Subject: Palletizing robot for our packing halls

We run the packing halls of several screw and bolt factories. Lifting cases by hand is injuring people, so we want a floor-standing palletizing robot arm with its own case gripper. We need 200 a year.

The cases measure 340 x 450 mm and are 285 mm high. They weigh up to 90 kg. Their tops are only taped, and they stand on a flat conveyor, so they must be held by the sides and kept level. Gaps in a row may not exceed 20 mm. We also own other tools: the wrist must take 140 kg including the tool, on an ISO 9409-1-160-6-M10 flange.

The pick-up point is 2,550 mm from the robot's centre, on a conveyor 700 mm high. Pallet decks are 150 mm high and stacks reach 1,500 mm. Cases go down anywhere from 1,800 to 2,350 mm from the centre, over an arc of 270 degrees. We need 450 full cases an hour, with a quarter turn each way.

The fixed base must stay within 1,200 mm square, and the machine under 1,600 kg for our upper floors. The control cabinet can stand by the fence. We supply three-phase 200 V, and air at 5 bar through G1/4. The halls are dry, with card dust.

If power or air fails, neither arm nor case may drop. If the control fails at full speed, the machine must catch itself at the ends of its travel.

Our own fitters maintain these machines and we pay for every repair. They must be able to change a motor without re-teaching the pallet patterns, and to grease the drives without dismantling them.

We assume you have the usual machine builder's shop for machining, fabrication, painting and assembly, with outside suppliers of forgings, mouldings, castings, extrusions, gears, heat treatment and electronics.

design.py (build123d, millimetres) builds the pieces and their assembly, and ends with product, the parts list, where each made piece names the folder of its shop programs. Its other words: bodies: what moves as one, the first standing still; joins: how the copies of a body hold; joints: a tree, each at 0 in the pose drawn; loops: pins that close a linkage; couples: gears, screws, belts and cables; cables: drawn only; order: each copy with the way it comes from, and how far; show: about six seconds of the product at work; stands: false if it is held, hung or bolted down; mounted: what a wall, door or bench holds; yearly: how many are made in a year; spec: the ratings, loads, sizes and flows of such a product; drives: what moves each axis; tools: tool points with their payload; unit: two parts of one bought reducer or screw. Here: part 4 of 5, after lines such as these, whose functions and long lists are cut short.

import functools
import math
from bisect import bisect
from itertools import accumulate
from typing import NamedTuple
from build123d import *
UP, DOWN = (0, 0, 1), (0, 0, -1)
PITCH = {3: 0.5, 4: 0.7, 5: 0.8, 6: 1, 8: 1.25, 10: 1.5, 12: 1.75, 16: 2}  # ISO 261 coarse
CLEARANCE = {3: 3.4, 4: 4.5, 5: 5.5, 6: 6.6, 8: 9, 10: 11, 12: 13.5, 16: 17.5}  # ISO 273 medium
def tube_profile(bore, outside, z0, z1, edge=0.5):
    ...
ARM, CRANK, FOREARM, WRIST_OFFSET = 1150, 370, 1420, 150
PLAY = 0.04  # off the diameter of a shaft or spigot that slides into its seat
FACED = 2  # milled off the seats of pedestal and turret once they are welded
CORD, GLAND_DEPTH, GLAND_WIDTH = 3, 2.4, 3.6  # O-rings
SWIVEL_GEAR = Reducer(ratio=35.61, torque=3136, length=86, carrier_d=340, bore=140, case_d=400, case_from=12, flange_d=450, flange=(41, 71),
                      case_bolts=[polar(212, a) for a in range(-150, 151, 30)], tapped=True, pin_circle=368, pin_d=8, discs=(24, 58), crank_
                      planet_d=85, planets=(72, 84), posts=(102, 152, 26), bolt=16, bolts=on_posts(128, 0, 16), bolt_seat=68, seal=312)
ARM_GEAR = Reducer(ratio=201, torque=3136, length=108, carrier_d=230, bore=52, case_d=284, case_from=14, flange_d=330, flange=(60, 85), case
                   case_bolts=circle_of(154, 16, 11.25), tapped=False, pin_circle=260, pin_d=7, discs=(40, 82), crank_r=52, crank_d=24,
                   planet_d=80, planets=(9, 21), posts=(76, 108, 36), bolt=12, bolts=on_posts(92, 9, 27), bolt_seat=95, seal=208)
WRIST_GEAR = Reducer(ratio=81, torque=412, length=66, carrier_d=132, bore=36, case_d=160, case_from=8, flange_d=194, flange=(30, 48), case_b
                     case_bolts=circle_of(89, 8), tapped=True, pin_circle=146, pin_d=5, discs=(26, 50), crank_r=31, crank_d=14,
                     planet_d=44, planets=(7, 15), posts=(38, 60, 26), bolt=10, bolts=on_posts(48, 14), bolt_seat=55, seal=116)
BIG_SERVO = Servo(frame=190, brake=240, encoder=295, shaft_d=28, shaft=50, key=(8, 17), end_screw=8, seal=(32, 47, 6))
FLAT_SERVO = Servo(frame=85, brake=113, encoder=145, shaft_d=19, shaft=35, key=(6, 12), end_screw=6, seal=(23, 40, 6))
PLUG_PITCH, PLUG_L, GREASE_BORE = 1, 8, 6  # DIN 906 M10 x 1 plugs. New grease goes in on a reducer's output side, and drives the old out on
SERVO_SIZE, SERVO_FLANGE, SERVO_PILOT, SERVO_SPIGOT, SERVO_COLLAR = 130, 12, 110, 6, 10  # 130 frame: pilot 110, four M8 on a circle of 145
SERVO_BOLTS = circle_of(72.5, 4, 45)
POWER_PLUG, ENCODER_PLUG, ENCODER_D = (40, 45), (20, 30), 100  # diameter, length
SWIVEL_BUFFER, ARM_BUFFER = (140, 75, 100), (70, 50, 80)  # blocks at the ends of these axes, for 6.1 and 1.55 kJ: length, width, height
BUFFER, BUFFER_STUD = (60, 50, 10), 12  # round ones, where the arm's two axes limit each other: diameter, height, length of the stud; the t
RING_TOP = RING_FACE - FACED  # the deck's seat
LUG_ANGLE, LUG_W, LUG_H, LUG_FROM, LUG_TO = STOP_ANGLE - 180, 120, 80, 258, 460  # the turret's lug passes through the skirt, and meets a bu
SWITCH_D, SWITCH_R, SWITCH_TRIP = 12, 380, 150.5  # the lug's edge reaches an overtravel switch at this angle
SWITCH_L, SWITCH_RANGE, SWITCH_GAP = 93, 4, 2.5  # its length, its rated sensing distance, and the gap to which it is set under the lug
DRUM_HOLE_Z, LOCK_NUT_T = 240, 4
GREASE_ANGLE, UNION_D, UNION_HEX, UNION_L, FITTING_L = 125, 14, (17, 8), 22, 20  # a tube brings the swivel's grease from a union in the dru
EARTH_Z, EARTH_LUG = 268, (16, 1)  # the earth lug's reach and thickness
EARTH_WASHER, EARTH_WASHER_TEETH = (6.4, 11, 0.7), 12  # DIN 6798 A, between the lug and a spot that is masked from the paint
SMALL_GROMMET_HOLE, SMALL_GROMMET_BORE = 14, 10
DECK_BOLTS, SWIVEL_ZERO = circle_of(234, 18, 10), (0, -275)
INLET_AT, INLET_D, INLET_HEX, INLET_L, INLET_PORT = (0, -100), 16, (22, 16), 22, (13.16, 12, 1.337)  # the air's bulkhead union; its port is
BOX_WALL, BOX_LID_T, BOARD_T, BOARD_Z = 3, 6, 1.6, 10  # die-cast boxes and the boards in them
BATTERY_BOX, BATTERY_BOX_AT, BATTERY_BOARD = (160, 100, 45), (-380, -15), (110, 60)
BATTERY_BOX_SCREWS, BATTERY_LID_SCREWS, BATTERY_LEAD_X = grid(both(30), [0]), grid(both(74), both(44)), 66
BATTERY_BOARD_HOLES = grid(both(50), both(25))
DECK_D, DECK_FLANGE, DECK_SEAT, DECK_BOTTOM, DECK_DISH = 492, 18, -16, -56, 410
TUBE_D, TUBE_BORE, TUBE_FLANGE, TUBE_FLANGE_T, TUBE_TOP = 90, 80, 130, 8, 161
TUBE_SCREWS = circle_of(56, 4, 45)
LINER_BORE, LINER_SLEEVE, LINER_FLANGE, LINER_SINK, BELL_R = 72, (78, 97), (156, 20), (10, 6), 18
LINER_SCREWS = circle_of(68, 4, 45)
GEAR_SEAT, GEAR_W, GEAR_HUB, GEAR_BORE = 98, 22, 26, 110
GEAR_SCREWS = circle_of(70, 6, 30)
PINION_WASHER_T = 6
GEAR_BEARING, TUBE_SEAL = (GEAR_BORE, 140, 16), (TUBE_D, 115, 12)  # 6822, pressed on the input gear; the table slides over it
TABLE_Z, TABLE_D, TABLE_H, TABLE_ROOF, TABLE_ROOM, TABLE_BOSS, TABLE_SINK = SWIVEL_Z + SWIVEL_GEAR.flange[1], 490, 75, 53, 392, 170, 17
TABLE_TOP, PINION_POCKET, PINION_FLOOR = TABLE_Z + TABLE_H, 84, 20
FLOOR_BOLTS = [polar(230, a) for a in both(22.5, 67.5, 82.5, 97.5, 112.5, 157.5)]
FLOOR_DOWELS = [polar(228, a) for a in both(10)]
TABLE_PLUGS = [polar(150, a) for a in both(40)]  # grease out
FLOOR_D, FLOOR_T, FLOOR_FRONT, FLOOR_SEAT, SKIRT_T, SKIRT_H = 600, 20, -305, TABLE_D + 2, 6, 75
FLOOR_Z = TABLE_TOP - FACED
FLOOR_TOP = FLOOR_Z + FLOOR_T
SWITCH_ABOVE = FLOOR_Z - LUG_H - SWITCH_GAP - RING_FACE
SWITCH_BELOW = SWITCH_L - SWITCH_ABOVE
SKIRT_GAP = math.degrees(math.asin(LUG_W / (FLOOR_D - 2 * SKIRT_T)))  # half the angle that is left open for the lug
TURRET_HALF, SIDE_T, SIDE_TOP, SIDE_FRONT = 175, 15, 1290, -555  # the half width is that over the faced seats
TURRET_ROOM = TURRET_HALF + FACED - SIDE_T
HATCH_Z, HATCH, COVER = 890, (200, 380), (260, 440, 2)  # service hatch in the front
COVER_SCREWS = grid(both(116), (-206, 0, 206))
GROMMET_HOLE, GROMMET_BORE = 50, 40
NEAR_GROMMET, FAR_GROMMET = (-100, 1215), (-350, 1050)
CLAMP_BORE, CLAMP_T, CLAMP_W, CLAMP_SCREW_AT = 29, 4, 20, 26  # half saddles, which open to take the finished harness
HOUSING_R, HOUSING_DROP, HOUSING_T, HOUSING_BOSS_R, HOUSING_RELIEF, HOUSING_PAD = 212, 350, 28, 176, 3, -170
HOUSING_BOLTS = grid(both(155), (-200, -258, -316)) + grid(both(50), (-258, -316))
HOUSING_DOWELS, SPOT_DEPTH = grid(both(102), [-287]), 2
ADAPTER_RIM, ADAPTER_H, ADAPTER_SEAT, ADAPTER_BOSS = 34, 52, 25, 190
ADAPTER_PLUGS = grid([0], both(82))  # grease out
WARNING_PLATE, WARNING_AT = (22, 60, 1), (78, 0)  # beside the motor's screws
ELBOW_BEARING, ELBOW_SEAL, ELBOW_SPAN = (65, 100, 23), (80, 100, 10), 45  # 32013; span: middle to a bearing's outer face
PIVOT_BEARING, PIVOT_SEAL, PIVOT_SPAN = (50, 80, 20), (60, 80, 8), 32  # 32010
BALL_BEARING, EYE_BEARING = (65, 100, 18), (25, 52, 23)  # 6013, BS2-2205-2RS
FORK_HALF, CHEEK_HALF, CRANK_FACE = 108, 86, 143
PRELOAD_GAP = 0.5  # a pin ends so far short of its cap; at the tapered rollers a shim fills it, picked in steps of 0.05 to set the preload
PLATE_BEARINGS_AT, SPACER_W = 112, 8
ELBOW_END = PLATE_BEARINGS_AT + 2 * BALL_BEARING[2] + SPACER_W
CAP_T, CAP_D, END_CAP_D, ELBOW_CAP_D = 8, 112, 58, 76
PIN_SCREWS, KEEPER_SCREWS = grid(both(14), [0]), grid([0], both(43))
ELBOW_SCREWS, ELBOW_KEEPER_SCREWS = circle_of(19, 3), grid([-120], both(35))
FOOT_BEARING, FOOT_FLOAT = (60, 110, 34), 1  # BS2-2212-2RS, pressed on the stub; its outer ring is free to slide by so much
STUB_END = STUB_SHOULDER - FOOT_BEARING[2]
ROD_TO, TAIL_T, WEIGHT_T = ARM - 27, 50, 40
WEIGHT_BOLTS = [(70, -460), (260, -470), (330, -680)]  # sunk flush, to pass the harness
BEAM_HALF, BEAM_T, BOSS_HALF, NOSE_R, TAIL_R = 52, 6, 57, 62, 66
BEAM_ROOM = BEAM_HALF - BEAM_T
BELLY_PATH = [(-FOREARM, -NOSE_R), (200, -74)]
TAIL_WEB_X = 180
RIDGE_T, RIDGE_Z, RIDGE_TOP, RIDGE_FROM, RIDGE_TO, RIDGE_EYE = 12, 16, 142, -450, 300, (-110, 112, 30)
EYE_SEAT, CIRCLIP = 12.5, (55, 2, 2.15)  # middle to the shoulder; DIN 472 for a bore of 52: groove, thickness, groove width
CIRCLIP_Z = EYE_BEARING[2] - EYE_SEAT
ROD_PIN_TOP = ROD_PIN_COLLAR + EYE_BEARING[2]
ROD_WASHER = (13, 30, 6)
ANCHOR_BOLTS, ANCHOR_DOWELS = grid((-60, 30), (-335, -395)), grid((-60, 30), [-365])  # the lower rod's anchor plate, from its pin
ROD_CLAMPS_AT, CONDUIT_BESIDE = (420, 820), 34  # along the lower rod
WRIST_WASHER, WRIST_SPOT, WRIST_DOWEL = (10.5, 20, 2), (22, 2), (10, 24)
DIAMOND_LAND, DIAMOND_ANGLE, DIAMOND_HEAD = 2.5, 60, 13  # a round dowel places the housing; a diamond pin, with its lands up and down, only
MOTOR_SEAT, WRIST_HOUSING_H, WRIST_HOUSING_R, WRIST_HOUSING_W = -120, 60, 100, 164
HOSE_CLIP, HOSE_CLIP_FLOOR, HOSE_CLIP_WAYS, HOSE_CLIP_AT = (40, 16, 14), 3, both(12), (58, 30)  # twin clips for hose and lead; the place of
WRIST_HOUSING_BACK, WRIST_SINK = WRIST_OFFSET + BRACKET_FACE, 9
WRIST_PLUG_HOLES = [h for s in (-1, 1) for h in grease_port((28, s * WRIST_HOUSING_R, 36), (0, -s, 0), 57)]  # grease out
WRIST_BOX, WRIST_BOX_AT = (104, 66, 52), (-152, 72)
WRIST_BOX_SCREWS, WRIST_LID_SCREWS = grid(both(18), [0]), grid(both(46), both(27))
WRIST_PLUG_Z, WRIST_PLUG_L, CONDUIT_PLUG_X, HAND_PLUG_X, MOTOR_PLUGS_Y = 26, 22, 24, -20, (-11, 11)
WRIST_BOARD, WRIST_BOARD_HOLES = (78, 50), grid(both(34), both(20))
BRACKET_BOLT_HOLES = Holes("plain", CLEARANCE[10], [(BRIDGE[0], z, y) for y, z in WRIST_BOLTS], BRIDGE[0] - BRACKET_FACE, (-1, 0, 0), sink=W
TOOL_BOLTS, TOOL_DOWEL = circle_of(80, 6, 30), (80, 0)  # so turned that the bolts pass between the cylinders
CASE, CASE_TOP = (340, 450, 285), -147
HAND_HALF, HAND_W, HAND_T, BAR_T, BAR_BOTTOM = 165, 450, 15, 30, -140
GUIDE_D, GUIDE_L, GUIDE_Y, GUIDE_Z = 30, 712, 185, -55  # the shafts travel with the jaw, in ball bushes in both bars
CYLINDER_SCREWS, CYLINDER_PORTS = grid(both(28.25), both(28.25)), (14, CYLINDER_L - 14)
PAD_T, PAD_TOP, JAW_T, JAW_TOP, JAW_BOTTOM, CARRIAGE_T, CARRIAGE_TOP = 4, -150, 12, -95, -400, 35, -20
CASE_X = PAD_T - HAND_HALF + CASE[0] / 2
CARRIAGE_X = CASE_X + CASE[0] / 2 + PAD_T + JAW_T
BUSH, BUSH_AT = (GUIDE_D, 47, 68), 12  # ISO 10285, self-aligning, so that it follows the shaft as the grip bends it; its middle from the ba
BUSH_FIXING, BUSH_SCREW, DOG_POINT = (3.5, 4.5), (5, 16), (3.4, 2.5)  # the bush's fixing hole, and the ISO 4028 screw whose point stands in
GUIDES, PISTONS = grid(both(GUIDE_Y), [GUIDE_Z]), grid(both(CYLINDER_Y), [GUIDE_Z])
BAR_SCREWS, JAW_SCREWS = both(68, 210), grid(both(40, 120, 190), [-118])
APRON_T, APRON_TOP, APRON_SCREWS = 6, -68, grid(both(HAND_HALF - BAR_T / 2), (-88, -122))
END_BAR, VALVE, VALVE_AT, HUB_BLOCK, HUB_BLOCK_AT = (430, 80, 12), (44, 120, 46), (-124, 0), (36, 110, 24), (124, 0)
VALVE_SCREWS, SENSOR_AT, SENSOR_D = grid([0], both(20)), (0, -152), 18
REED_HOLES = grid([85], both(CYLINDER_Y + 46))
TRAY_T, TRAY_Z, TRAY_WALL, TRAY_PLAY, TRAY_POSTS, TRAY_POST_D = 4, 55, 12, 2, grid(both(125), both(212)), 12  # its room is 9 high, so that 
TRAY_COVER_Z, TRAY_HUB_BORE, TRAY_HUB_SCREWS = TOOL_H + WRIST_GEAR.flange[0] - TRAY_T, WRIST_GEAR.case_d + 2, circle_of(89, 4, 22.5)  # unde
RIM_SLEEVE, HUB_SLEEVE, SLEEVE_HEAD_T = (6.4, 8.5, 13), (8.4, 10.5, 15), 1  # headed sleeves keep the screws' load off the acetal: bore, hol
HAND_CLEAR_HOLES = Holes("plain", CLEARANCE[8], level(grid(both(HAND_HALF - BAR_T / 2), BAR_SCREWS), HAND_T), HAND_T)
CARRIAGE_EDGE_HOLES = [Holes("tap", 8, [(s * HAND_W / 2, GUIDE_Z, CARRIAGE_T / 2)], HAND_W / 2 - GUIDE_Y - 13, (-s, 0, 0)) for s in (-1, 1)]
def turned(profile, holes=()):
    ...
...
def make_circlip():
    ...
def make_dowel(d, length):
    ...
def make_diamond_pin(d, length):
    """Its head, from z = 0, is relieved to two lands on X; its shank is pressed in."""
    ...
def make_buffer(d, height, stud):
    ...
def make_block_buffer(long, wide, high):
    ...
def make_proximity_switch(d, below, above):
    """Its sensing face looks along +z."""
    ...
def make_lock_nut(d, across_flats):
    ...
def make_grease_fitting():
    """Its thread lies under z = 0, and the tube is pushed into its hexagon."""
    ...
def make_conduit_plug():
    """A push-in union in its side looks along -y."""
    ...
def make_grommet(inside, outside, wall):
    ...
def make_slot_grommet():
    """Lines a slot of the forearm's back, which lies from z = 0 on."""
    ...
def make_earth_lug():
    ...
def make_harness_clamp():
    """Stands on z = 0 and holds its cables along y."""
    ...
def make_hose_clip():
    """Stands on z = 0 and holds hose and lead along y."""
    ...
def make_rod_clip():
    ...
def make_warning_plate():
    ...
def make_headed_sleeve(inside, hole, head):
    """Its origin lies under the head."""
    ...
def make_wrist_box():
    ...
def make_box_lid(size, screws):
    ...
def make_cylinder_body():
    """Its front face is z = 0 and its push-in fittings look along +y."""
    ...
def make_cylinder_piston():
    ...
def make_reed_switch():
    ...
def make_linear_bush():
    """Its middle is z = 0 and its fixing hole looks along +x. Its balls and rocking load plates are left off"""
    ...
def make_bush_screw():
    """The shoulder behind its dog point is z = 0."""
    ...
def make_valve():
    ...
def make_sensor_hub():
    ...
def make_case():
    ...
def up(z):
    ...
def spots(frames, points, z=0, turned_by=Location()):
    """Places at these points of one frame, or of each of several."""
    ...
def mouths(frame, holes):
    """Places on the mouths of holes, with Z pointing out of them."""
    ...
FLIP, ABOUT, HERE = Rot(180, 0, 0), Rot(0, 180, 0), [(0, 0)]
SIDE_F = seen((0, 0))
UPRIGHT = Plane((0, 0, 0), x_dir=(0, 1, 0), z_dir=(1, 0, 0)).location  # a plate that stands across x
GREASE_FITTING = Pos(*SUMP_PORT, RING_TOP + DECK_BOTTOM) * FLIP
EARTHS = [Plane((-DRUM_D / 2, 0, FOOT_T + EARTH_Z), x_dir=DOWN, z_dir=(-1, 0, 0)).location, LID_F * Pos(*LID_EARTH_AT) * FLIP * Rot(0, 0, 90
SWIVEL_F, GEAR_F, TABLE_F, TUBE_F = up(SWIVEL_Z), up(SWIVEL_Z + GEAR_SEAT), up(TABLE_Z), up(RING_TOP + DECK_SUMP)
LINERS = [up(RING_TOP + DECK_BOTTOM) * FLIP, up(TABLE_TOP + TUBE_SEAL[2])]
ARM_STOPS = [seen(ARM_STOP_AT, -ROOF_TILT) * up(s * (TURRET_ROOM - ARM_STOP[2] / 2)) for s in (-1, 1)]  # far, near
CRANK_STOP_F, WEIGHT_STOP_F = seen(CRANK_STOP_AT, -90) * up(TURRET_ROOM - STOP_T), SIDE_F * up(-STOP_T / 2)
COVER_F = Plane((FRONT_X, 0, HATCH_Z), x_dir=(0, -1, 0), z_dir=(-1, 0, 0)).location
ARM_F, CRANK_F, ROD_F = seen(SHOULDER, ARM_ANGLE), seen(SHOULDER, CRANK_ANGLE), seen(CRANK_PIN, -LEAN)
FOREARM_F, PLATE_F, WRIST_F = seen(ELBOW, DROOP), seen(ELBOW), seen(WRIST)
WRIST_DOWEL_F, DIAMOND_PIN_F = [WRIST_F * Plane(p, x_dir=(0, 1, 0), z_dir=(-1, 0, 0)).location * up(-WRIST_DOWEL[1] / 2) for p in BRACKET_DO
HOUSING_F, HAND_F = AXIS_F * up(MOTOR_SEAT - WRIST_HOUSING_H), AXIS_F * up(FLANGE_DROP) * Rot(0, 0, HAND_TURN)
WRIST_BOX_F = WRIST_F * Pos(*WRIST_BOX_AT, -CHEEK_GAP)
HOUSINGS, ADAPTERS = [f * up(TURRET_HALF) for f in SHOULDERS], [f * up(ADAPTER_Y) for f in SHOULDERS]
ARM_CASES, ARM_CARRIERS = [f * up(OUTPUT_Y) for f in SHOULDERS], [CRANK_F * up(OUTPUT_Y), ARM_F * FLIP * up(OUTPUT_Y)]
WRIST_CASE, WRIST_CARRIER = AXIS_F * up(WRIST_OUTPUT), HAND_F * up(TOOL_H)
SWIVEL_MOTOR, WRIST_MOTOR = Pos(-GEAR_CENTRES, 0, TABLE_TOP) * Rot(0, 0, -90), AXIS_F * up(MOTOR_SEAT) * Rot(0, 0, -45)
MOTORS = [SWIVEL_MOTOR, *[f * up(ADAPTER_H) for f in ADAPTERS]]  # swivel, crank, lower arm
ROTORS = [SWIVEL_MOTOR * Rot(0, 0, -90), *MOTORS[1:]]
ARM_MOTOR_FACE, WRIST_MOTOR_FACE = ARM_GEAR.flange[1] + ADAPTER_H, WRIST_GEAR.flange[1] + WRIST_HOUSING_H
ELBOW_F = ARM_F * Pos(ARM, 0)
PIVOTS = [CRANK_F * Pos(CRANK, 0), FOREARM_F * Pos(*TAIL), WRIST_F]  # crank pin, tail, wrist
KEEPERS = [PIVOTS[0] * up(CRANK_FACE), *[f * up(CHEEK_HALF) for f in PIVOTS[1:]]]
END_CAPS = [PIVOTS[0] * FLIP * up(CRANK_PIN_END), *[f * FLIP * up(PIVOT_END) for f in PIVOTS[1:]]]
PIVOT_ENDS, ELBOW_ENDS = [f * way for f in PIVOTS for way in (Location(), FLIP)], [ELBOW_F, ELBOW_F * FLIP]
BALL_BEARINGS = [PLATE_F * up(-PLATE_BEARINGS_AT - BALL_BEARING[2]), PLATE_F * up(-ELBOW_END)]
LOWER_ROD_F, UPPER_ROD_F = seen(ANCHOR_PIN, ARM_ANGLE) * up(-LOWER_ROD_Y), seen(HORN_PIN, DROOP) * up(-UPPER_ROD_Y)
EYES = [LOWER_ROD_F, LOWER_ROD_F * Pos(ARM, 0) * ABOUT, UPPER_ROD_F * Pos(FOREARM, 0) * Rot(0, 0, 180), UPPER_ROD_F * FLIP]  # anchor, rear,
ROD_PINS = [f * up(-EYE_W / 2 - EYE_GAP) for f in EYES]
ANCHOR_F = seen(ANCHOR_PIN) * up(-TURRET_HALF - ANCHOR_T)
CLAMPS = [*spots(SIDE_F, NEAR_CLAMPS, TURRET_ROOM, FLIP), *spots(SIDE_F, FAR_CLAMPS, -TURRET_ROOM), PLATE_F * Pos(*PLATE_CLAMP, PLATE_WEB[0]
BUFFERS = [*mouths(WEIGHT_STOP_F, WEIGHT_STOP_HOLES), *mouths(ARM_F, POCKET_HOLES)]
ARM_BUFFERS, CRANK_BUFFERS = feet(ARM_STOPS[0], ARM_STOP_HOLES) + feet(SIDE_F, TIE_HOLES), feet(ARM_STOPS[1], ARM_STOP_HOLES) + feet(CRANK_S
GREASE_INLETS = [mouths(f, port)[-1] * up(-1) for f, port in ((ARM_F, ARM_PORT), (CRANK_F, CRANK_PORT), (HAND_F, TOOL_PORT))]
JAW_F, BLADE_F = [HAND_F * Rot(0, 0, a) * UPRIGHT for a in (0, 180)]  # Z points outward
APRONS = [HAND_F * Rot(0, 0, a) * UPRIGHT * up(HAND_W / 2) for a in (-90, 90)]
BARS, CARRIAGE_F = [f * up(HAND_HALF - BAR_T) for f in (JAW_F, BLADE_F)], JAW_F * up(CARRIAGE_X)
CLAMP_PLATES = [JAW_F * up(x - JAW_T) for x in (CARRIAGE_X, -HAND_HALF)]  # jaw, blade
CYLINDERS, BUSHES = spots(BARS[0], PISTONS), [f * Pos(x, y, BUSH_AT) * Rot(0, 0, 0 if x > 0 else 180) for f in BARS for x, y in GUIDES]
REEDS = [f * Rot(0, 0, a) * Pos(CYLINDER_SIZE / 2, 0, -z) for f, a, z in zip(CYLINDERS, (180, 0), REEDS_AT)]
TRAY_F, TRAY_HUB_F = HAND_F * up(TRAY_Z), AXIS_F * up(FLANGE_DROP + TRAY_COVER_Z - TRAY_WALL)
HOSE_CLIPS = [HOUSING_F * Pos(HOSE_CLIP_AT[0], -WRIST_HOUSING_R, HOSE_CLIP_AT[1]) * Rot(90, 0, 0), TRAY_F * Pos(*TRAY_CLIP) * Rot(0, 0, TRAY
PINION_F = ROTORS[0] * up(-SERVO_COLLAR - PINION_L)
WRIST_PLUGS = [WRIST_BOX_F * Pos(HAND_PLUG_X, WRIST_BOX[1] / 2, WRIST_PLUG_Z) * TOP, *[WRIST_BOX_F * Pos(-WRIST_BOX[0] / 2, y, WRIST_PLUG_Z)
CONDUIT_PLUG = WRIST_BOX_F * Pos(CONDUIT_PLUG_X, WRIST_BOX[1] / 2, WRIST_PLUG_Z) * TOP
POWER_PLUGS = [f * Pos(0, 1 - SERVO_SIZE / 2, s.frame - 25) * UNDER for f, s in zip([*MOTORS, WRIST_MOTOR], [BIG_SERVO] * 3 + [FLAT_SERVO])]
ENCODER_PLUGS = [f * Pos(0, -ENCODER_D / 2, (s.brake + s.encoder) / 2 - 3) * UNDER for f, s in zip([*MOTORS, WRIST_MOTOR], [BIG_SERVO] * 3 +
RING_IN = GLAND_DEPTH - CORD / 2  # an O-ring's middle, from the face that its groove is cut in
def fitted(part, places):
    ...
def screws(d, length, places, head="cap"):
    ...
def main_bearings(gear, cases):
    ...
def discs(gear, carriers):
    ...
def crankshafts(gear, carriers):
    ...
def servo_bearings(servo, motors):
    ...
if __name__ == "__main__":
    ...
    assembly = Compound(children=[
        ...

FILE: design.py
        *fitted(make_earth_lug(), spots(EARTHS, HERE, EARTH_WASHER[2])),  # Earth lug
        *screws(6, 8, spots(EARTHS, HERE, EARTH_WASHER[2] + EARTH_LUG[1])),  # Earth screw
        # swivel drive
        up(RING_TOP) * make_deck(),  # Deck-1
        *screws(10, 40, spots(up(RING_TOP), DECK_BOLTS, DECK_FLANGE)),  # Deck bolt
        GREASE_FITTING * make_grease_fitting(),  # Grease fitting-1
        TUBE_F * up(-RING_IN) * make_o_ring(TUBE_D),  # Tube O-ring-1
        TUBE_F * make_cable_tube(),  # Cable tube-1
        *screws(6, 20, spots(TUBE_F, TUBE_SCREWS, TUBE_FLANGE_T)),  # Tube screw
        *fitted(make_tube_liner(), LINERS),  # Tube liner
        *screws(5, 25, spots(LINERS, LINER_SCREWS, LINER_FLANGE[1] - LINER_SINK[1])),  # Liner screw
        SWIVEL_F * make_reducer_case(SWIVEL_GEAR),  # Swivel case-1
        *main_bearings(SWIVEL_GEAR, [SWIVEL_F]),  # Swivel main bearing
        SWIVEL_F * make_reducer_carrier(SWIVEL_GEAR),  # Swivel carrier-1
        *discs(SWIVEL_GEAR, [SWIVEL_F]),  # Swivel disc
        *crankshafts(SWIVEL_GEAR, [SWIVEL_F]),  # Swivel crankshaft
        SWIVEL_F * make_hollow_input(),  # Swivel input gear-1
        SWIVEL_F * make_input_bearing(),  # Swivel input bearing-1
        SWIVEL_F * up(RING_IN) * make_o_ring(SWIVEL_GEAR.seal),  # Swivel carrier O-ring-1
        TABLE_F * up(-RING_IN) * make_o_ring(SWIVEL_GEAR.case_d),  # Swivel case O-ring-1
        *screws(16, 90, spots(SWIVEL_F, SWIVEL_GEAR.bolts, SWIVEL_GEAR.bolt_seat)),  # Swivel carrier bolt
        GEAR_F * make_centre_gear(),  # Centre gear-1
        *screws(8, 35, spots(GEAR_F, GEAR_SCREWS, GEAR_W), "flat"),  # Gear screw
        TABLE_F * up(TABLE_ROOF) * make_inner_ring(GEAR_BEARING),  # Gear bearing inner-1
        TABLE_F * up(TABLE_ROOF) * make_outer_ring(GEAR_BEARING),  # Gear bearing outer-1
        TABLE_F * make_swivel_table(),  # Swivel table-1
        up(TABLE_TOP) * make_lip_seal(TUBE_SEAL),  # Tube seal-1
        *screws(12, 80, spots(TABLE_F, SWIVEL_GEAR.case_bolts, TABLE_H - TABLE_SINK)),  # Table bolt
        *screws(10, PLUG_L, spots(TABLE_F, TABLE_PLUGS, TABLE_H) + spots(ADAPTERS, ADAPTER_PLUGS, ADAPTER_H) + mouths(HOUSING_F, WRIST_PLUG_HOLES[1::2]) + GREASE_INLETS, "set"),  # Grease plug
        PINION_F * make_pinion(),  # Pinion-1
        PINION_F * FLIP * make_pinion_washer(),  # Pinion washer-1
        *screws(8, 25, spots(PINION_F * FLIP, HERE, PINION_WASHER_T), "flat"),  # Pinion screw
        # turret
        up(FLOOR_Z) * make_turret_floor(),  # Turret floor-1
        up(FLOOR_Z - SKIRT_H) * Rot(0, 0, LUG_ANGLE - SKIRT_GAP) * make_skirt(),  # Skirt-1
        Rot(0, 0, LUG_ANGLE) * Pos(LUG_FROM, 0, FLOOR_Z - LUG_H / 2) * UPRIGHT * make_stop_lug(),  # Stop lug-1
        SIDE_F * up(TURRET_ROOM) * make_near_side(),  # Near side-1
        SIDE_F * up(-TURRET_ROOM - SIDE_T) * make_far_side(),  # Far side-1
        SIDE_F * make_turret_front(),  # Turret front-1
        SIDE_F * make_turret_tie(),  # Turret tie-1
        SIDE_F * make_turret_roof(),  # Turret roof-1
        *fitted(make_arm_stop(), ARM_STOPS),  # Arm stop
        CRANK_STOP_F * make_crank_stop(),  # Crank stop-1
        WEIGHT_STOP_F * make_weight_stop(),  # Weight stop-1
        *fitted(make_buffer(*BUFFER), BUFFERS),  # Buffer
        *fitted(make_block_buffer(*ARM_BUFFER), ARM_BUFFERS),  # Arm buffer
        *fitted(make_block_buffer(*ARM_BUFFER), CRANK_BUFFERS),  # Crank buffer
        *fitted(make_dowel(12, 36), spots(up(TABLE_TOP), FLOOR_DOWELS, -17)),  # Floor dowel
        *screws(16, 45, spots(up(FLOOR_TOP), FLOOR_BOLTS)),  # Floor bolt
        COVER_F * make_hatch_cover(),  # Hatch cover-1
        *screws(6, 10, spots(COVER_F, COVER_SCREWS, COVER[2]), "button"),  # Cover screw
        *fitted(make_grommet(GROMMET_BORE, GROMMET_HOLE, SIDE_T), [SIDE_F * Pos(*NEAR_GROMMET, TURRET_ROOM), SIDE_F * Pos(*FAR_GROMMET, -TURRET_ROOM) * FLIP]),  # Grommet
        *fitted(make_harness_clamp(), CLAMPS),  # Harness clamp
        *screws(6, 16, spots(CLAMPS, [(CLAMP_SCREW_AT, 0)], CLAMP_T) + spots(HOSE_CLIPS[0], HERE, HOSE_CLIP_FLOOR)),  # Clamp screw
        ANCHOR_F * make_anchor_plate(),  # Anchor plate-1
        *fitted(make_dowel(12, 36), spots(ANCHOR_F, ANCHOR_DOWELS, 1)),  # Anchor dowel
        *screws(12, 40, spots(ANCHOR_F, ANCHOR_BOLTS, 0, FLIP)),  # Anchor bolt
        # shoulder drives: the near one turns the crank, the far one the lower arm
        *fitted(make_shoulder_housing(), HOUSINGS),  # Shoulder housing

        *fitted(make_dowel(12, 40), spots(HOUSINGS, HOUSING_DOWELS, 1 + FACED - SIDE_T)),  # Housing dowel
        *screws(12, 40, spots(HOUSINGS, HOUSING_BOLTS, HOUSING_T - SPOT_DEPTH)),  # Housing bolt
        *fitted(make_reducer_case(ARM_GEAR), ARM_CASES),  # Arm case
        *main_bearings(ARM_GEAR, ARM_CASES),  # Arm main bearing
        *fitted(make_reducer_carrier(ARM_GEAR), ARM_CARRIERS),  # Arm carrier
        *discs(ARM_GEAR, ARM_CARRIERS),  # Arm disc
        *crankshafts(ARM_GEAR, ARM_CARRIERS),  # Arm crankshaft
        *fitted(make_input_gear(ARM_GEAR, BIG_SERVO, ARM_MOTOR_FACE), ARM_CASES),  # Arm input gear
        *screws(8, 100, spots(ARM_CASES, HERE, ARM_GEAR.planets[0], FLIP)),  # Arm draw screw
        *fitted(make_o_ring(ARM_GEAR.seal), spots(ARM_CARRIERS, HERE, RING_IN)),  # Arm carrier O-ring
        *fitted(make_o_ring(ARM_GEAR.case_d), spots(ADAPTERS, HERE, -RING_IN)),  # Arm case O-ring
        *screws(12, 120, spots(ARM_CARRIERS, ARM_GEAR.bolts, ARM_GEAR.bolt_seat)),  # Arm carrier bolt
        *fitted(make_motor_adapter(), ADAPTERS),  # Motor adapter
        *fitted(make_warning_plate(), spots(ADAPTERS, [WARNING_AT], ADAPTER_H)),  # Warning plate
        *screws(12, 80, spots(ADAPTERS, ARM_GEAR.case_bolts, ADAPTER_RIM)),  # Arm case bolt
        # the three big servos: swivel, crank, lower arm
        *fitted(make_servo_flange(BIG_SERVO), MOTORS),  # Servo flange
        *fitted(make_servo_frame(BIG_SERVO), MOTORS),  # Servo frame
        *fitted(make_servo_stator(BIG_SERVO), MOTORS),  # Servo stator
        *servo_bearings(BIG_SERVO, MOTORS),  # Servo bearing
        *fitted(make_lip_seal(BIG_SERVO.seal), spots(MOTORS, HERE, -SERVO_SPIGOT)),  # Servo seal
        *fitted(make_servo_rotor(BIG_SERVO), ROTORS),  # Servo rotor
        *fitted(make_servo_brake(BIG_SERVO), MOTORS),  # Servo brake
        *fitted(make_servo_encoder(BIG_SERVO), MOTORS),  # Servo encoder
        *fitted(make_plug(*POWER_PLUG), POWER_PLUGS[:3]),  # Power plug
        *fitted(make_plug(*ENCODER_PLUG), ENCODER_PLUGS[:3]),  # Encoder plug
        *fitted(make_o_ring(SERVO_PILOT + 2), spots([*MOTORS, WRIST_MOTOR], HERE, RING_IN)),  # Servo O-ring
        *screws(8, 25, spots([*MOTORS, WRIST_MOTOR], SERVO_BOLTS, SERVO_FLANGE)),  # Servo screw
        # lower arm, crank, push rod
        ARM_F * make_lower_arm(),  # Lower arm-1
        CRANK_F * make_crank(),  # Crank-1
        CRANK_F * up(STUB_END) * make_inner_ring(FOOT_BEARING),  # Foot bearing inner-1
        ARM_F * up(STUB_END) * make_outer_ring(FOOT_BEARING),  # Foot bearing outer-1
        ROD_F * make_rod_tube(),  # Rod tube-1
        ROD_F * up(-TAIL_T / 2) * make_rod_tail(),  # Rod tail-1
        *fitted(make_rod_boss(), spots(ROD_F, [(0, 0), (0, ARM)])),  # Rod boss
        *fitted(make_weight_plate(), [ROD_F * up(z) for z in (TAIL_T / 2, TAIL_T / 2 + WEIGHT_T, -TAIL_T / 2 - WEIGHT_T, -TAIL_T / 2 - 2 * WEIGHT_T)]),  # Weight plate
        *screws(12, 100, spots(ROD_F, WEIGHT_BOLTS, TAIL_T / 2 + 2 * WEIGHT_T) + spots(ROD_F, WEIGHT_BOLTS, -TAIL_T / 2 - 2 * WEIGHT_T, FLIP), "flat"),  # Weight bolt
        # forearm
        *fitted(make_forearm_side(), [FOREARM_F * up(z) for z in (BEAM_ROOM, -BEAM_HALF)]),  # Forearm side
        FOREARM_F * make_forearm_back(),  # Forearm back-1
        FOREARM_F * Plane(BELLY_PATH[0], x_dir=Vector(*BELLY_PATH[1]) - Vector(*BELLY_PATH[0]), z_dir=Vector(UP).cross(Vector(*BELLY_PATH[1]) - Vector(*BELLY_PATH[0]))).location * make_forearm_belly(),  # Forearm belly-1
        FOREARM_F * Pos(TAIL_WEB_X, 0) * Rot(0, 90, 0) * make_tail_web(),  # Tail web-1
        FOREARM_F * up(RIDGE_Z) * make_forearm_ridge(),  # Forearm ridge-1
        FOREARM_F * make_elbow_boss(),  # Elbow boss-1
        FOREARM_F * Pos(-FOREARM, 0) * make_wrist_boss(),  # Wrist boss-1
        *fitted(make_tail_ring(), PIVOT_ENDS[2:4]),  # Tail ring
        *fitted(make_slot_grommet(), [FOREARM_F * slot.location for slot in conduit_slots()]),  # Slot grommet
        # elbow
        *fitted(make_taper_cone(ELBOW_BEARING), spots(ELBOW_ENDS, HERE, ELBOW_SPAN - ELBOW_BEARING[2])),  # Elbow cone
        *fitted(make_taper_cup(ELBOW_BEARING), spots(ELBOW_ENDS, HERE, ELBOW_SPAN - ELBOW_BEARING[2])),  # Elbow cup
        *fitted(make_lip_seal(ELBOW_SEAL), spots(ELBOW_ENDS, HERE, ELBOW_SPAN + 1)),  # Elbow seal
        ELBOW_F * make_elbow_shaft(),  # Elbow shaft-1
        ELBOW_F * FLIP * up(ELBOW_SPAN) * make_elbow_sleeve(),  # Elbow sleeve-1
        ELBOW_F * FLIP * up(PLATE_BEARINGS_AT + BALL_BEARING[2]) * make_bearing_spacer(),  # Bearing spacer-1
        ELBOW_F * up(FORK_HALF) * make_elbow_keeper(),  # Elbow keeper-1
        ELBOW_F * FLIP * up(ELBOW_END - PRELOAD_GAP) * make_elbow_shim(),  # Elbow shim-1
        ELBOW_F * FLIP * up(ELBOW_END) * make_elbow_cap(),  # Elbow cap-1
        *screws(10, 25, spots(ELBOW_F, ELBOW_SCREWS + ELBOW_KEEPER_SCREWS, FORK_HALF + CAP_T) + spots(ELBOW_F * FLIP, ELBOW_SCREWS, ELBOW_END + CAP_T), "flat"),  # Elbow screw
        PLATE_F * make_elbow_plate(),  # Elbow plate-1
        *fitted(make_inner_ring(BALL_BEARING), BALL_BEARINGS),  # Ball bearing inner
        *fitted(make_outer_ring(BALL_BEARING), BALL_BEARINGS),  # Ball bearing outer
        # crank pin, tail and wrist pivots
        *fitted(make_taper_cone(PIVOT_BEARING), spots(PIVOT_ENDS, HERE, PIVOT_SPAN - PIVOT_BEARING[2])),  # Pivot cone
        *fitted(make_taper_cup(PIVOT_BEARING), spots(PIVOT_ENDS, HERE, PIVOT_SPAN - PIVOT_BEARING[2])),  # Pivot cup
        *fitted(make_lip_seal(PIVOT_SEAL), spots(PIVOT_ENDS, HERE, PIVOT_SPAN + 1)),  # Pivot seal
        PIVOTS[0] * make_crank_pin(),  # Crank pin-1
        *fitted(make_pivot_pin(), PIVOTS[1:]),  # Pivot pin
        PIVOTS[0] * FLIP * up(PIVOT_SPAN) * make_crank_sleeve(),  # Crank sleeve-1
        *fitted(make_pivot_sleeve(), [f * FLIP * up(PIVOT_SPAN) for f in PIVOTS[1:]]),  # Pivot sleeve
        *fitted(make_keeper_cap(), KEEPERS[:2]),  # Keeper cap
        KEEPERS[2] * make_keeper_cap(),  # Wrist cap-1
        *fitted(make_pivot_shim(), spots(END_CAPS, HERE, -PRELOAD_GAP)),  # Pivot shim
        *fitted(make_end_cap(), END_CAPS),  # End cap
        *screws(8, 20, spots(KEEPERS[:2], PIN_SCREWS + KEEPER_SCREWS, CAP_T), "flat"),  # Keeper screw
        *screws(8, 20, spots(KEEPERS[2], PIN_SCREWS + KEEPER_SCREWS, CAP_T), "flat"),  # Wrist cap screw
        *screws(8, 20, spots(END_CAPS, PIN_SCREWS, CAP_T), "flat"),  # End cap screw
        # levelling rods
        LOWER_ROD_F * UPRIGHT * make_lower_tube(),  # Lower tube-1
        UPPER_ROD_F * UPRIGHT * make_upper_tube(),  # Upper tube-1
        *fitted(make_rod_eye(), EYES),  # Rod eye
        *fitted(make_inner_ring(EYE_BEARING), spots(EYES, HERE, -EYE_SEAT)),  # Eye bearing inner
        *fitted(make_outer_ring(EYE_BEARING), spots(EYES, HERE, -EYE_SEAT)),  # Eye bearing outer
        *fitted(make_circlip(), spots(EYES, HERE, CIRCLIP_Z)),  # Circlip
        *fitted(make_rod_pin(), ROD_PINS),  # Rod pin
        *fitted(turned(tube_profile(*ROD_WASHER[:2], 0, ROD_WASHER[2])), spots(ROD_PINS, HERE, ROD_PIN_TOP)),  # Rod washer
        *screws(12, 60, spots(ROD_PINS, HERE, ROD_PIN_TOP + ROD_WASHER[2])),  # Rod bolt
        *fitted(make_rod_clip(), [LOWER_ROD_F * Pos(x, 0) * Rot(0, 90, 0) * Rot(0, 0, -90) for x in ROD_CLAMPS_AT]),  # Rod clip
        # wrist
        WRIST_F * make_wrist_bracket(),  # Wrist bracket-1
        HOUSING_F * make_wrist_housing(),  # Wrist housing-1
        WRIST_DOWEL_F * make_dowel(*WRIST_DOWEL),  # Wrist dowel-1
        DIAMOND_PIN_F * make_diamond_pin(*WRIST_DOWEL),  # Wrist diamond pin-1
        *fitted(turned(tube_profile(*WRIST_WASHER[:2], 0, WRIST_WASHER[2], None)), spots(mouths(WRIST_F, [BRACKET_BOLT_HOLES]), HERE, -WRIST_SPOT[1])),  # Wrist washer
        *screws(10, 60, spots(mouths(WRIST_F, [BRACKET_BOLT_HOLES]), HERE, WRIST_WASHER[2] - WRIST_SPOT[1])),  # Wrist bolt
        WRIST_CASE * make_reducer_case(WRIST_GEAR, TRAY_HUB_SCREWS),  # Wrist case-1
        *main_bearings(WRIST_GEAR, [WRIST_CASE]),  # Wrist main bearing
        WRIST_CARRIER * make_reducer_carrier(WRIST_GEAR),  # Wrist carrier-1
        *discs(WRIST_GEAR, [WRIST_CARRIER]),  # Wrist disc
        *crankshafts(WRIST_GEAR, [WRIST_CARRIER]),  # Wrist crankshaft
        WRIST_MOTOR * up(-WRIST_MOTOR_FACE) * make_input_gear(WRIST_GEAR, FLAT_SERVO, WRIST_MOTOR_FACE),  # Wrist input gear-1
        *screws(6, 80, [WRIST_CASE * up(WRIST_GEAR.planets[0]) * FLIP]),  # Wrist draw screw
        WRIST_CARRIER * up(RING_IN) * make_o_ring(WRIST_GEAR.seal),  # Wrist carrier O-ring-1
        HOUSING_F * up(-RING_IN) * make_o_ring(WRIST_GEAR.case_d),  # Wrist case O-ring-1
        *screws(10, 70, spots(WRIST_CARRIER, WRIST_GEAR.bolts, WRIST_GEAR.bolt_seat)),  # Wrist carrier bolt
        *screws(8, 65, spots(HOUSING_F, WRIST_GEAR.case_bolts, WRIST_HOUSING_H - WRIST_SINK)),  # Wrist case bolt
        WRIST_MOTOR * make_servo_flange(FLAT_SERVO),  # Wrist servo flange-1
        WRIST_MOTOR * make_servo_frame(FLAT_SERVO),  # Wrist servo frame-1
        WRIST_MOTOR * make_servo_stator(FLAT_SERVO),  # Wrist servo stator-1
        *servo_bearings(FLAT_SERVO, [WRIST_MOTOR]),  # Wrist servo bearing
        WRIST_MOTOR * up(-SERVO_SPIGOT) * make_lip_seal(FLAT_SERVO.seal),  # Wrist servo seal-1
        WRIST_MOTOR * make_servo_rotor(FLAT_SERVO),  # Wrist servo rotor-1
        WRIST_MOTOR * make_servo_brake(FLAT_SERVO),  # Wrist servo brake-1
        WRIST_MOTOR * make_servo_encoder(FLAT_SERVO),  # Wrist servo encoder-1
        *fitted(make_plug(*ENCODER_PLUG), [POWER_PLUGS[3], ENCODER_PLUGS[3]]),  # Wrist servo plug
        HAND_F * make_tool_flange(),  # Tool flange-1
        TRAY_HUB_F * up(TRAY_WALL) * make_tray_cover(),  # Tray cover-1
        TRAY_HUB_F * make_tray_hub(),  # Tray hub-1
        *fitted(make_headed_sleeve(*HUB_SLEEVE), spots(TRAY_HUB_F, TRAY_HUB_SCREWS, 0, FLIP)),  # Hub sleeve
        *screws(8, 30, spots(TRAY_HUB_F, TRAY_HUB_SCREWS, -SLEEVE_HEAD_T, FLIP), "button"),  # Tray hub screw
        WRIST_BOX_F * make_wrist_box(),  # Wrist box-1
        *screws(5, 12, spots(WRIST_BOX_F, WRIST_BOX_SCREWS, BOX_WALL)),  # Wrist box screw
        WRIST_BOX_F * up(BOARD_Z) * make_wrist_board(),  # Wrist board-1
        WRIST_BOX_F * up(WRIST_BOX[2] - BOX_LID_T) * make_box_lid(WRIST_BOX, WRIST_LID_SCREWS),  # Wrist lid-1
        *screws(4, 14, spots(WRIST_BOX_F, WRIST_LID_SCREWS, WRIST_BOX[2]), "button"),  # Wrist lid screw
        CONDUIT_PLUG * make_conduit_plug(),  # Conduit plug-1
        *fitted(make_plug(18, WRIST_PLUG_L), WRIST_PLUGS),  # Box plug
        # gripper
        HAND_F * up(-HAND_T) * make_hand_plate(),  # Hand plate-1
        HAND_F * make_centring_stud(),  # Centring stud-1
        HAND_F * Pos(*TOOL_DOWEL, -12) * make_dowel(10, 24),  # Tool dowel-1
        *screws(10, 35, spots(HAND_F, TOOL_BOLTS, -HAND_T, FLIP)),  # Tool bolt
        BARS[0] * make_frame_bar(),  # Frame bar-1
        BARS[1] * make_blade_bar(),  # Blade bar-1
        *screws(8, 30, mouths(HAND_F * up(-HAND_T), [HAND_CLEAR_HOLES])),  # Bar screw
        *fitted(make_frame_apron(), APRONS),  # Frame apron
        *screws(8, 20, spots(APRONS, APRON_SCREWS, APRON_T), "button"),  # Apron screw
        *fitted(make_guide_shaft(), spots(JAW_F, GUIDES)),  # Guide shaft
        *screws(8, 16, spots(mouths(CARRIAGE_F, CARRIAGE_EDGE_HOLES), HERE, GUIDE_Y + GUIDE_D / 2 + 16 - HAND_W / 2), "set"),  # Shaft set screw
        *fitted(make_end_bar(), spots([JAW_F, BLADE_F], HERE, GUIDE_L / 2)),  # End bar
        *screws(10, 30, spots([JAW_F, BLADE_F], GUIDES, GUIDE_L / 2 + END_BAR[2])),  # End bar screw
        *fitted(make_cylinder_body(), CYLINDERS),  # Cylinder body
        *fitted(make_cylinder_piston(), CYLINDERS),  # Cylinder piston
        *fitted(make_reed_switch(), REEDS),  # Reed switch
        *screws(8, 35, spots(CYLINDERS, CYLINDER_SCREWS, BAR_T - 9)),  # Cylinder screw
        CARRIAGE_F * make_carriage(),  # Carriage-1
        *fitted(make_linear_bush(), BUSHES),  # Linear bush
        *fitted(make_bush_screw(), spots(BUSHES, [((BUSH[1] - PLAY) / 2, 0)], 0, Rot(0, 90, 0))),  # Bush screw
        *screws(10, 50, spots(CARRIAGE_F, PISTONS, CARRIAGE_T)),  # Piston screw
        *fitted(make_clamp_plate(), CLAMP_PLATES),  # Clamp plate
        *screws(8, 30, spots(CLAMP_PLATES, JAW_SCREWS, 0, FLIP), "flat"),  # Jaw screw
        *fitted(make_clamp_pad(), [CLAMP_PLATES[0] * up(-PAD_T), CLAMP_PLATES[1] * up(JAW_T)]),  # Clamp pad
        HAND_F * Pos(*VALVE_AT) * make_valve(),  # Valve-1
        HAND_F * Pos(*HUB_BLOCK_AT) * make_sensor_hub(),  # Sensor hub-1
        *screws(5, 30, spots(spots(HAND_F, [VALVE_AT, HUB_BLOCK_AT]), VALVE_SCREWS, 20)),  # Valve screw
        HAND_F * Pos(*SENSOR_AT) * FLIP * make_proximity_switch(SENSOR_D, 12, 50),  # Case sensor-1
        HAND_F * Pos(*SENSOR_AT) * make_lock_nut(SENSOR_D, 24),  # Sensor nut-1
        *fitted(make_grommet(SMALL_GROMMET_BORE, SMALL_GROMMET_HOLE, HAND_T), spots(HAND_F, REED_HOLES, -HAND_T)),  # Hand grommet
        *fitted(turned(tube_profile(CLEARANCE[6], TRAY_POST_D, 0, TRAY_Z, None)), spots(HAND_F, TRAY_POSTS)),  # Tray post
        TRAY_F * make_hose_tray(),  # Hose tray-1
        *fitted(make_hose_clip(), HOSE_CLIPS),  # Hose clip
        *screws(6, 20, spots(HOSE_CLIPS[1], HERE, HOSE_CLIP_FLOOR)),  # Tray clip screw
        TRAY_F * up(TRAY_T) * make_tray_rim(),  # Tray rim-1
        *fitted(make_headed_sleeve(*RIM_SLEEVE), spots(TRAY_F, TRAY_POSTS, TRAY_T + TRAY_WALL)),  # Rim sleeve
        *screws(6, 80, spots(TRAY_F, TRAY_POSTS, TRAY_T + TRAY_WALL + SLEEVE_HEAD_T)),  # Tray screw
        HAND_F * Pos(CASE_X, 0, CASE_TOP) * make_case(),  # Case-1
    ])


# ======== The product
def some(name, *numbers):
    """Copies first to last of a piece; one number: that copy."""
    return [f"{name}-{k}" for k in range(numbers[0], numbers[-1] + 1)]


def each(*names, k=1):
    return [f"{name}-{k}" for name in names]


def share(name, count, k):
    """The k-th lot of so many copies."""
    return some(name, count * (k - 1) + 1, count * k)


def at(frame, x=0, y=0, z=0):
    return [round(v, 3) for v in (frame * Pos(x, y, z)).position]


def way(frame, x=0, y=0, z=1):
    return [round(v, 5) for v in (frame * Pos(x, y, z)).position - frame.position]


def made(material, finish, *names):
    return {name: {"folder": name.lower().replace(" ", "_"), "material": material, "finish": finish} for name in names}


def standard(size, *names, finish="blackened steel"):
    return {name: {"bought": size, "finish": finish} for name in names}


def unit(bought, grams, finish="steel", material="steel", **more):
    return {"bought": bought, "grams": grams, "finish": finish, "material": material, **more}


def threads(d, points, z0, z1, male=False, pitch=0):
    return [{"male": male, "d": d, "pitch": pitch or PITCH[d], "from": [x, y, z0], "to": [x, y, z1]} for x, y in points]


def box_threads(size, lid_screws, board_screws):
    return threads(4, lid_screws, size[2] - BOX_LID_T, size[2] - BOX_LID_T - 12) + threads(3, board_screws, BOARD_Z, BOARD_Z - 7)


def reducer_pieces(name, bought, gear, grams, more_holes=()):
    case, bearing, carrier, disc, crankshaft = grams
    tapped = threads(gear.case_bolt, gear.case_bolts, *gear.flange[::-1]) + threads(gear.case_bolt, more_holes, *gear.flange) if gear.tapped else []
    return {f"{name} case": unit(bought, case, "blackened steel", threads=tapped), f"{name} main bearing": unit(bought, bearing), f"{name} carrier": unit(bought, carrier, "blackened steel"),
            f"{name} disc": unit(bought, disc, "bronze"), f"{name} crankshaft": unit(bought, crankshaft)}


def servo_pieces(name, bought, servo, flange_finish, grams):
    flange, frame, stator, rotor, brake, encoder = grams
    return {f"{name} flange": unit(bought, flange, flange_finish, "aluminium"), f"{name} frame": unit(bought, frame, BLACK, "aluminium"), f"{name} stator": unit(bought, stator, "copper"),
            f"{name} seal": unit(bought, 10, "black rubber", "rubber FKM"), f"{name} bearing": unit(bought, 180), f"{name} brake": unit(bought, brake, BLACK), f"{name} encoder": unit(bought, encoder, BLACK, "aluminium"),
            f"{name} rotor": unit(bought, rotor, threads=threads(servo.end_screw, HERE, -servo.shaft, 3 * servo.end_screw + 2 - servo.shaft))}


def case_side(name, k):
    return [f"{name} case-{k}", *share(f"{name} main bearing", 2, k)]


def carrier_side(name, k):
    return [f"{name} carrier-{k}", *share(f"{name} disc", 2, k), *share(f"{name} crankshaft", 3, k)]


def servo_body(k):
    """The fixed parts of a servo: 1 swivel, 2 crank, 3 lower arm, 4 wrist."""
    name, n, plugs = ("Servo", k, each("Power plug", "Encoder plug", k=k)) if k < 4 else ("Wrist servo", 1, some("Wrist servo plug", 1, 2))
    return [*[f"{name} {part}-{n}" for part in ("flange", "seal", "frame", "stator", "brake", "encoder")], *share(f"{name} bearing", 2, n), *plugs]


WHITE, BLUE, TEAL, BLACK = "#eeede6 paint", "#0a6296 paint", "#0c4f68 paint", "#1b1c1e paint"
SWIVEL_REDUCER = "hollow cycloidal reducer, 35.61:1, 3136 Nm, with main bearings and oil seal"
ARM_REDUCER = "cycloidal reducer, 201:1, 3136 Nm, with main bearings, oil seal and input gear"
WRIST_REDUCER = "cycloidal reducer, 81:1, 412 Nm, with main bearings, oil seal and input gear"
BIG_MOTOR = "AC servo motor 200 V 5 kW, 15.9 Nm, 3000 rpm (4500 at most), with shaft oil seal, 24 V 24 Nm brake, absolute encoder and thermal protector"
FLAT_MOTOR = "flat AC servo motor 200 V 1 kW, 3.2 Nm, 3000 rpm (5000 at most), with shaft oil seal, 24 V brake, absolute encoder and thermal protector"
CYLINDER = "compact air cylinder ISO 21287 63 x 60, body 77 square, 10 bar, with extended rod, fittings and reed switch"
ENCLOSURE = "die-cast terminal box 104 x 66 x 52 IP65 with keyed sockets, and a conduit plug NW23 with a 10 bar push-in union in its side"

PIECES = {
    **made("mild steel S235", WHITE, "Foot plate", "Drum", "Top ring", "Stop block", "Ear rib", "Skirt", "Stop lug", "Near side", "Far side", "Turret front", "Turret tie", "Turret roof", "Arm stop",
           "Crank stop", "Weight stop", "Anchor plate", "Weight plate", "Junction box", "Box end", "Socket plate", "Hatch cover"),
    **made("structural steel S355", WHITE, "Turret floor", "Rod tube", "Rod tail", "Rod boss", "Forearm side", "Forearm back", "Forearm belly", "Tail web", "Forearm ridge",
           "Elbow boss", "Wrist boss", "Tail ring", "Lower tube", "Upper tube", "Rod eye"),
    **made("ductile iron", WHITE, "Deck", "Swivel table", "Shoulder housing", "Motor adapter", "Lower arm", "Crank", "Elbow plate"),
    **made("aluminium A356", WHITE, "Wrist bracket"),
    **made("case-hardening steel 16MnCr5", "steel", "Centre gear", "Pinion"),
    **made("alloy steel 42CrMo4", "steel", "Elbow shaft", "Pivot pin", "Crank pin", "Elbow sleeve", "Pivot sleeve", "Crank sleeve"),
    **made("steel C45", "blackened steel", "Cable tube", "Pinion washer", "Bearing spacer", "Rod pin", "Tool flange", "Centring stud"),
    **made("steel C45", BLUE, "Keeper cap", "End cap", "Elbow cap", "Elbow keeper"),
    "Wrist cap": {"folder": "keeper_cap", "material": "steel C45", "finish": WHITE},
    **made("stainless steel 304", "steel", "Pivot shim", "Elbow shim"),
    **made("hardened shaft steel", "steel", "Guide shaft"),
    **made("aluminium 6061-T6", BLACK, "Wrist housing", "Hand plate", "End bar", "Clamp plate"),
    **made("acetal (POM)", "black plastic", "Tube liner", "Hose tray", "Tray rim", "Tray cover", "Tray hub"),
    **made("aluminium 6061-T6", TEAL, "Frame bar", "Blade bar", "Frame apron", "Carriage"),
    **made("rubber NR", "black rubber", "Clamp pad"),
    **made("FR4", "green", "Battery board", "Wrist board"),
    **reducer_pieces("Swivel", SWIVEL_REDUCER, SWIVEL_GEAR, (19000, 2400, 24000, 6500, 900)),
    "Swivel input gear": unit(SWIVEL_REDUCER, 3800, threads=threads(8, GEAR_SCREWS, GEAR_SEAT, GEAR_SEAT - 17)),
    "Swivel input bearing": unit(SWIVEL_REDUCER, 380),

    **reducer_pieces("Arm", ARM_REDUCER, ARM_GEAR, (11500, 2200, 15500, 4000, 850)),
    "Arm input gear": unit(ARM_REDUCER, 550),
    **reducer_pieces("Wrist", WRIST_REDUCER, WRIST_GEAR, (2800, 450, 3200, 750, 180), TRAY_HUB_SCREWS),
    "Wrist input gear": unit(WRIST_REDUCER, 170),
    **servo_pieces("Servo", BIG_MOTOR, BIG_SERVO, BLACK, (600, 2600, 6400, 4300, 2300, 500)),
    "Power plug": unit(BIG_MOTOR, 90, BLACK, "aluminium"),
    "Encoder plug": unit(BIG_MOTOR, 40, BLACK, "aluminium"),
    **servo_pieces("Wrist servo", FLAT_MOTOR, FLAT_SERVO, "aluminium", (600, 1100, 2000, 1300, 1100, 350)),
    "Wrist servo plug": unit(FLAT_MOTOR, 40, BLACK, "aluminium"),
    "Elbow cone": unit("tapered roller bearing 32013, 65 x 100 x 23", 430), "Elbow cup": unit("tapered roller bearing 32013, 65 x 100 x 23", 220),
    "Pivot cone": unit("tapered roller bearing 32010, 50 x 80 x 20", 250), "Pivot cup": unit("tapered roller bearing 32010, 50 x 80 x 20", 130),
    "Ball bearing inner": unit("ball bearing 6013-2RS, 65 x 100 x 18", 220), "Ball bearing outer": unit("ball bearing 6013-2RS, 65 x 100 x 18", 220),
    "Gear bearing inner": unit("ball bearing 6822, 110 x 140 x 16", 250), "Gear bearing outer": unit("ball bearing 6822, 110 x 140 x 16", 250),
    **{name: unit("sealed spherical roller bearing BS2-2205-2RS, 25 x 52 x 23", 130) for name in ("Eye bearing inner", "Eye bearing outer")},
    **{name: unit("sealed spherical roller bearing BS2-2212-2RS, 60 x 110 x 34", 650) for name in ("Foot bearing inner", "Foot bearing outer")},
    **{name: unit(f"radial shaft seal DIN 3760 {size[0]} x {size[1]} x {size[2]} NBR", grams, "black rubber", "rubber NBR")
       for name, size, grams in (("Tube seal", TUBE_SEAL, 60), ("Elbow seal", ELBOW_SEAL, 40), ("Pivot seal", PIVOT_SEAL, 25))},
    **{name: {"bought": f"ORING {inside}x{CORD}", "finish": "black rubber", "material": "rubber NBR"}
       for name, inside in (("Tube O-ring", TUBE_D), ("Servo O-ring", SERVO_PILOT + 2), ("Swivel carrier O-ring", SWIVEL_GEAR.seal), ("Swivel case O-ring", SWIVEL_GEAR.case_d),
                            ("Arm carrier O-ring", ARM_GEAR.seal), ("Arm case O-ring", ARM_GEAR.case_d), ("Wrist carrier O-ring", WRIST_GEAR.seal), ("Wrist case O-ring", WRIST_GEAR.case_d))},
    "Circlip": unit("circlip DIN 472 52 x 2", 9, "blackened steel", "spring steel", flexible=True),
    "Rod washer": unit("heavy washer DIN 7349 13 x 30 x 6", 27, "zinc steel"),
    "Wrist diamond pin": unit(f"diamond locating pin {WRIST_DOWEL[0]} x {WRIST_DOWEL[1]}, press-in shank m6, head {WRIST_DOWEL[0] - PLAY:g} x {DIAMOND_HEAD}, hardened and ground", 12),
    "Grease plug": unit("taper plug DIN 906 M10 x 1", 4, "zinc steel", threads=threads(10, HERE, 0, -PLUG_L, True, PLUG_PITCH)),
    "Grease union": unit("bulkhead union M14 x 1 with grease nipple DIN 71412, to 8 mm push-in", 30, "nickel", "brass", threads=threads(UNION_D, HERE, 0, -UNION_L, True, 1)),
    "Grease fitting": unit("straight fitting M10 x 1 to 8 mm push-in, for grease", 18, "nickel", "brass", threads=threads(10, HERE, 0, -PLUG_L, True, PLUG_PITCH)),
    "Buffer": unit(f"polyurethane buffer {BUFFER[0]} x {BUFFER[1]}, 90 Shore A, with M{BUFFER_STUD} stud", 240, "black rubber", "TPU", threads=threads(BUFFER_STUD, HERE, 0, -BUFFER[2], True)),
    **{name: unit(f"polyurethane block buffer {long} x {wide} x {high}, 90 Shore A, with a steel foot and sleeve for one sunk M{BUFFER_STUD}", grams, "black rubber", "TPU")
       for name, (long, wide, high), grams in (("Swivel buffer", SWIVEL_BUFFER, 1450), ("Arm buffer", ARM_BUFFER, 400), ("Crank buffer", ARM_BUFFER, 400))},
    "Overtravel switch": unit(f"inductive proximity switch M12 x 1, flush, extended range {SWITCH_RANGE} mm, 24 V, normally closed", 45, "nickel", "brass", threads=threads(SWITCH_D, HERE, SWITCH_ABOVE, -SWITCH_BELOW, True, 1)),
    "Case sensor": unit("photoelectric sensor M18 x 1, 24 V", 60, "nickel", "brass", threads=threads(SENSOR_D, HERE, 50, -12, True, 1)),
    "Switch nut": unit("lock nut M12 x 1", 4, "nickel", "brass", threads=threads(SWITCH_D, HERE, LOCK_NUT_T, 0, pitch=1)),
    "Sensor nut": unit("lock nut M18 x 1", 8, "nickel", "brass", threads=threads(SENSOR_D, HERE, LOCK_NUT_T, 0, pitch=1)),
    **{f"{name} socket": unit(f"flange socket MIL-DTL-5015 {kind}, with cable clamp", grams, "aluminium", "aluminium") for name, kind, grams in (
        ("Swivel", "32-17 N, 4 contacts 500 V 80 A", 150), ("Crank", "32-17 W, 4 contacts 500 V 80 A", 150), ("Shoulder", "32-17 X, 4 contacts 500 V 80 A", 150),
        ("Wrist", "28-16, 20 contacts 500 V 13 A", 100), ("Signal", "24-28, 24 contacts 200 V 13 A", 75))},
    "Air inlet": unit("bulkhead union G1/4 to 8 mm push-in, 10 bar", 50, "nickel", "brass",
                      threads=threads(INLET_D, HERE, 0, -INLET_L, True, 1) + threads(INLET_PORT[0], HERE, INLET_HEX[1], INLET_HEX[1] - INLET_PORT[1], pitch=INLET_PORT[2])),
    "Inlet nut": unit("lock nut M16 x 1", 5, "nickel", "brass", threads=threads(INLET_D, HERE, LOCK_NUT_T, 0, pitch=1)),
    **{name: unit(f"rubber {kind}", grams, "black rubber", "rubber EPDM") for name, kind, grams in (
        ("Grommet", "split grommet 40 x 50 x 15", 24), ("Drum grommet", "grommet 10 x 14 x 10", 2), ("Hand grommet", "grommet 10 x 14 x 15", 2),
        ("Battery grommet", "grommet 10 x 14 x 7", 2), ("Slot grommet", "edge trim for 6 mm plate", 15))},
    "Earth lug": unit("crimp ring lug M6 for 6 mm2", 2, "nickel", "copper"),
    "Earth washer": unit("toothed lock washer DIN 6798 A 6.4", 0.3, "zinc steel", "spring steel"),
    "Harness clamp": unit("half saddle cable clamp 29", 10, "black plastic", "PA6"),
    "Twin clamp": unit("twin clamp DIN 3015-3 for 17 and 7, with ribbed bores and cover plate", 70, "black plastic", "PA6"),
    "Conduit clamp": unit("clamp DIN 3015-1 for 28, with ribbed bore", 45, "black plastic", "PA6"),
    "Hose clip": unit("twin hose clip 8", 6, "black plastic", "PA6"),
    "Warning plate": unit("aluminium warning plate 60 x 22 x 1: brake comes off with motor, pin the arm first", 4, "#f2c200 paint", "aluminium"),
    "Tray post": unit("spacer tube 12 x 55 for M6", 12, "aluminium", "aluminium"),
    "Rim sleeve": unit("headed compression limiter sleeve for M6, 16 long", 4, "zinc steel"), "Hub sleeve": unit("headed compression limiter sleeve for M8, 16 long", 5, "zinc steel"),
    "Rod clip": unit("hinged twin clip for tube 30 x 30 and conduit 28", 30, "white plastic", "PA6"),
    "Battery box": unit("die-cast box 160 x 100 x 45 IP65", 330, WHITE, "aluminium", threads=box_threads(BATTERY_BOX, BATTERY_LID_SCREWS, BATTERY_BOARD_HOLES)),
    "Battery lid": unit("lid of the die-cast box", 170, WHITE, "aluminium"),
    "Wrist box": unit(ENCLOSURE, 230, WHITE, "aluminium", threads=box_threads(WRIST_BOX, WRIST_LID_SCREWS, WRIST_BOARD_HOLES)),
    "Wrist lid": unit("lid of the terminal box", 90, WHITE, "aluminium"),
    "Conduit plug": unit(ENCLOSURE, 50, "black plastic", "PA6"), "Box plug": unit(ENCLOSURE, 15, "black plastic", "PA6"),
    "Cylinder body": unit(CYLINDER, 880, "aluminium", "aluminium", threads=threads(8, CYLINDER_SCREWS, 0, -20)),
    "Cylinder piston": unit(CYLINDER, 350, threads=threads(10, HERE, CARRIAGE_X - HAND_HALF + BAR_T, CARRIAGE_X - HAND_HALF + BAR_T - 20)),
    "Reed switch": unit(CYLINDER, 5, "black plastic", "PA6"),
    "Linear bush": unit("self-aligning linear ball bearing ISO 10285, 30 x 47 x 68, sealed, with fixing hole", 210),
    "Bush screw": unit("dog-point set screw ISO 4028 M5 x 16, with locking patch", 1.7, "blackened steel", threads=threads(BUSH_SCREW[0], HERE, BUSH_SCREW[1] - DOG_POINT[1], 0, True)),
    "Valve": unit("5/2 double solenoid valve 24 V 2 W on a manifold with inlet check valve, pressure regulator, exhaust throttles, pressure switch, multi-pin plug and push-in ports", 480, "aluminium", "aluminium"),
    "Sensor hub": unit("M12 distribution block 24 V 4 A", 120, "black plastic", "PA6"),
    "Case": unit("filled shipping case 340 x 450 x 285", 15000, "#e2e2ea paint", "card", prop=True),
    **standard("ISO4762 M16x90", "Swivel carrier bolt"), **standard("ISO4762 M16x45", "Floor bolt", finish=WHITE), **standard("ISO10642 M12x100", "Weight bolt", finish=WHITE),
    **standard("ISO4762 M12x40", "Anchor bolt", "Housing bolt", finish="zinc steel"), **standard("ISO4762 M12x80", "Table bolt"), **standard("ISO4762 M12x80", "Arm case bolt", finish=WHITE),
    **standard("ISO4762 M12x120", "Arm carrier bolt"), **standard("ISO4762 M12x60", "Rod bolt", finish="zinc steel"),
    **standard("ISO4762 M10x60", "Wrist bolt"), **standard("ISO7089 M10", "Wrist washer"), **standard("ISO4762 M10x70", "Wrist carrier bolt"), **standard("ISO4762 M10x35", "Tool bolt"),
    **standard("ISO4762 M10x30", "End bar screw", finish="zinc steel"), **standard("ISO4762 M10x40", "Deck bolt", finish="zinc steel"), **standard("ISO4762 M10x50", "Piston screw", finish="zinc steel"),
    **standard("ISO4762 M8x100", "Arm draw screw"), **standard("ISO4762 M8x25", "Servo screw"), **standard("ISO4762 M8x65", "Wrist case bolt"),
    **standard("ISO4762 M8x30", "Bar screw", finish="zinc steel"), **standard("ISO4762 M8x35", "Cylinder screw"),
    **standard("ISO4762 M6x8", "Earth screw", finish="zinc steel"), **standard("ISO4762 M6x20", "Tube screw", "Tray clip screw"), **standard("ISO4762 M6x16", "Clamp screw"), **standard("ISO4762 M6x80", "Wrist draw screw", "Tray screw"),
    **standard("ISO4762 M5x12", "Wrist box screw"), **standard("ISO4762 M5x30", "Valve screw"), **standard("ISO4762 M3x6", "Board screw"),
    **standard("ISO10642 M10x25", "Elbow screw", finish=BLUE), **standard("ISO10642 M8x20", "Keeper screw", "End cap screw", finish=BLUE), **standard("ISO10642 M8x20", "Wrist cap screw", finish=WHITE),
    **standard("ISO10642 M8x35", "Gear screw"), **standard("ISO10642 M8x25", "Pinion screw"), **standard("ISO10642 M8x30", "Jaw screw"),
    **standard("ISO7380 M6x10", "Cover screw", finish="zinc steel"), **standard("ISO7380 M8x20", "Apron screw", finish="zinc steel"), **standard("ISO7380 M8x30", "Tray hub screw"),
    **standard("ISO7380 M4x8", "Socket screw", "Socket plate screw", finish="zinc steel"), **standard("ISO7380 M4x14", "Wrist lid screw", "Battery lid screw", finish="zinc steel"),
    **standard("ISO7380 M3x8", "Small socket screw", finish="zinc steel"), **standard("ISO4026 M8x16", "Shaft set screw"),
    **standard("ISO4762 M12x25", "Buffer screw"), **standard("ISO4762 M8x40", "Twin clamp screw"), **standard("ISO4762 M6x45", "Conduit clamp screw"),
    **standard("ISO4762 M5x25", "Liner screw"), **standard("ISO4762 M5x8", "Battery box screw"),
    **standard("ISO2338 12x36", "Floor dowel", "Anchor dowel", finish="steel"), **standard("ISO2338 12x40", "Housing dowel", finish="steel"), **standard("ISO2338 10x24", "Tool dowel", "Wrist dowel", finish="steel"),
}

TURRET_PLATES = [*each("Turret floor", "Skirt", "Stop lug", "Near side", "Far side", "Turret front", "Turret tie", "Turret roof", "Crank stop", "Weight stop"), *some("Arm stop", 1, 2)]
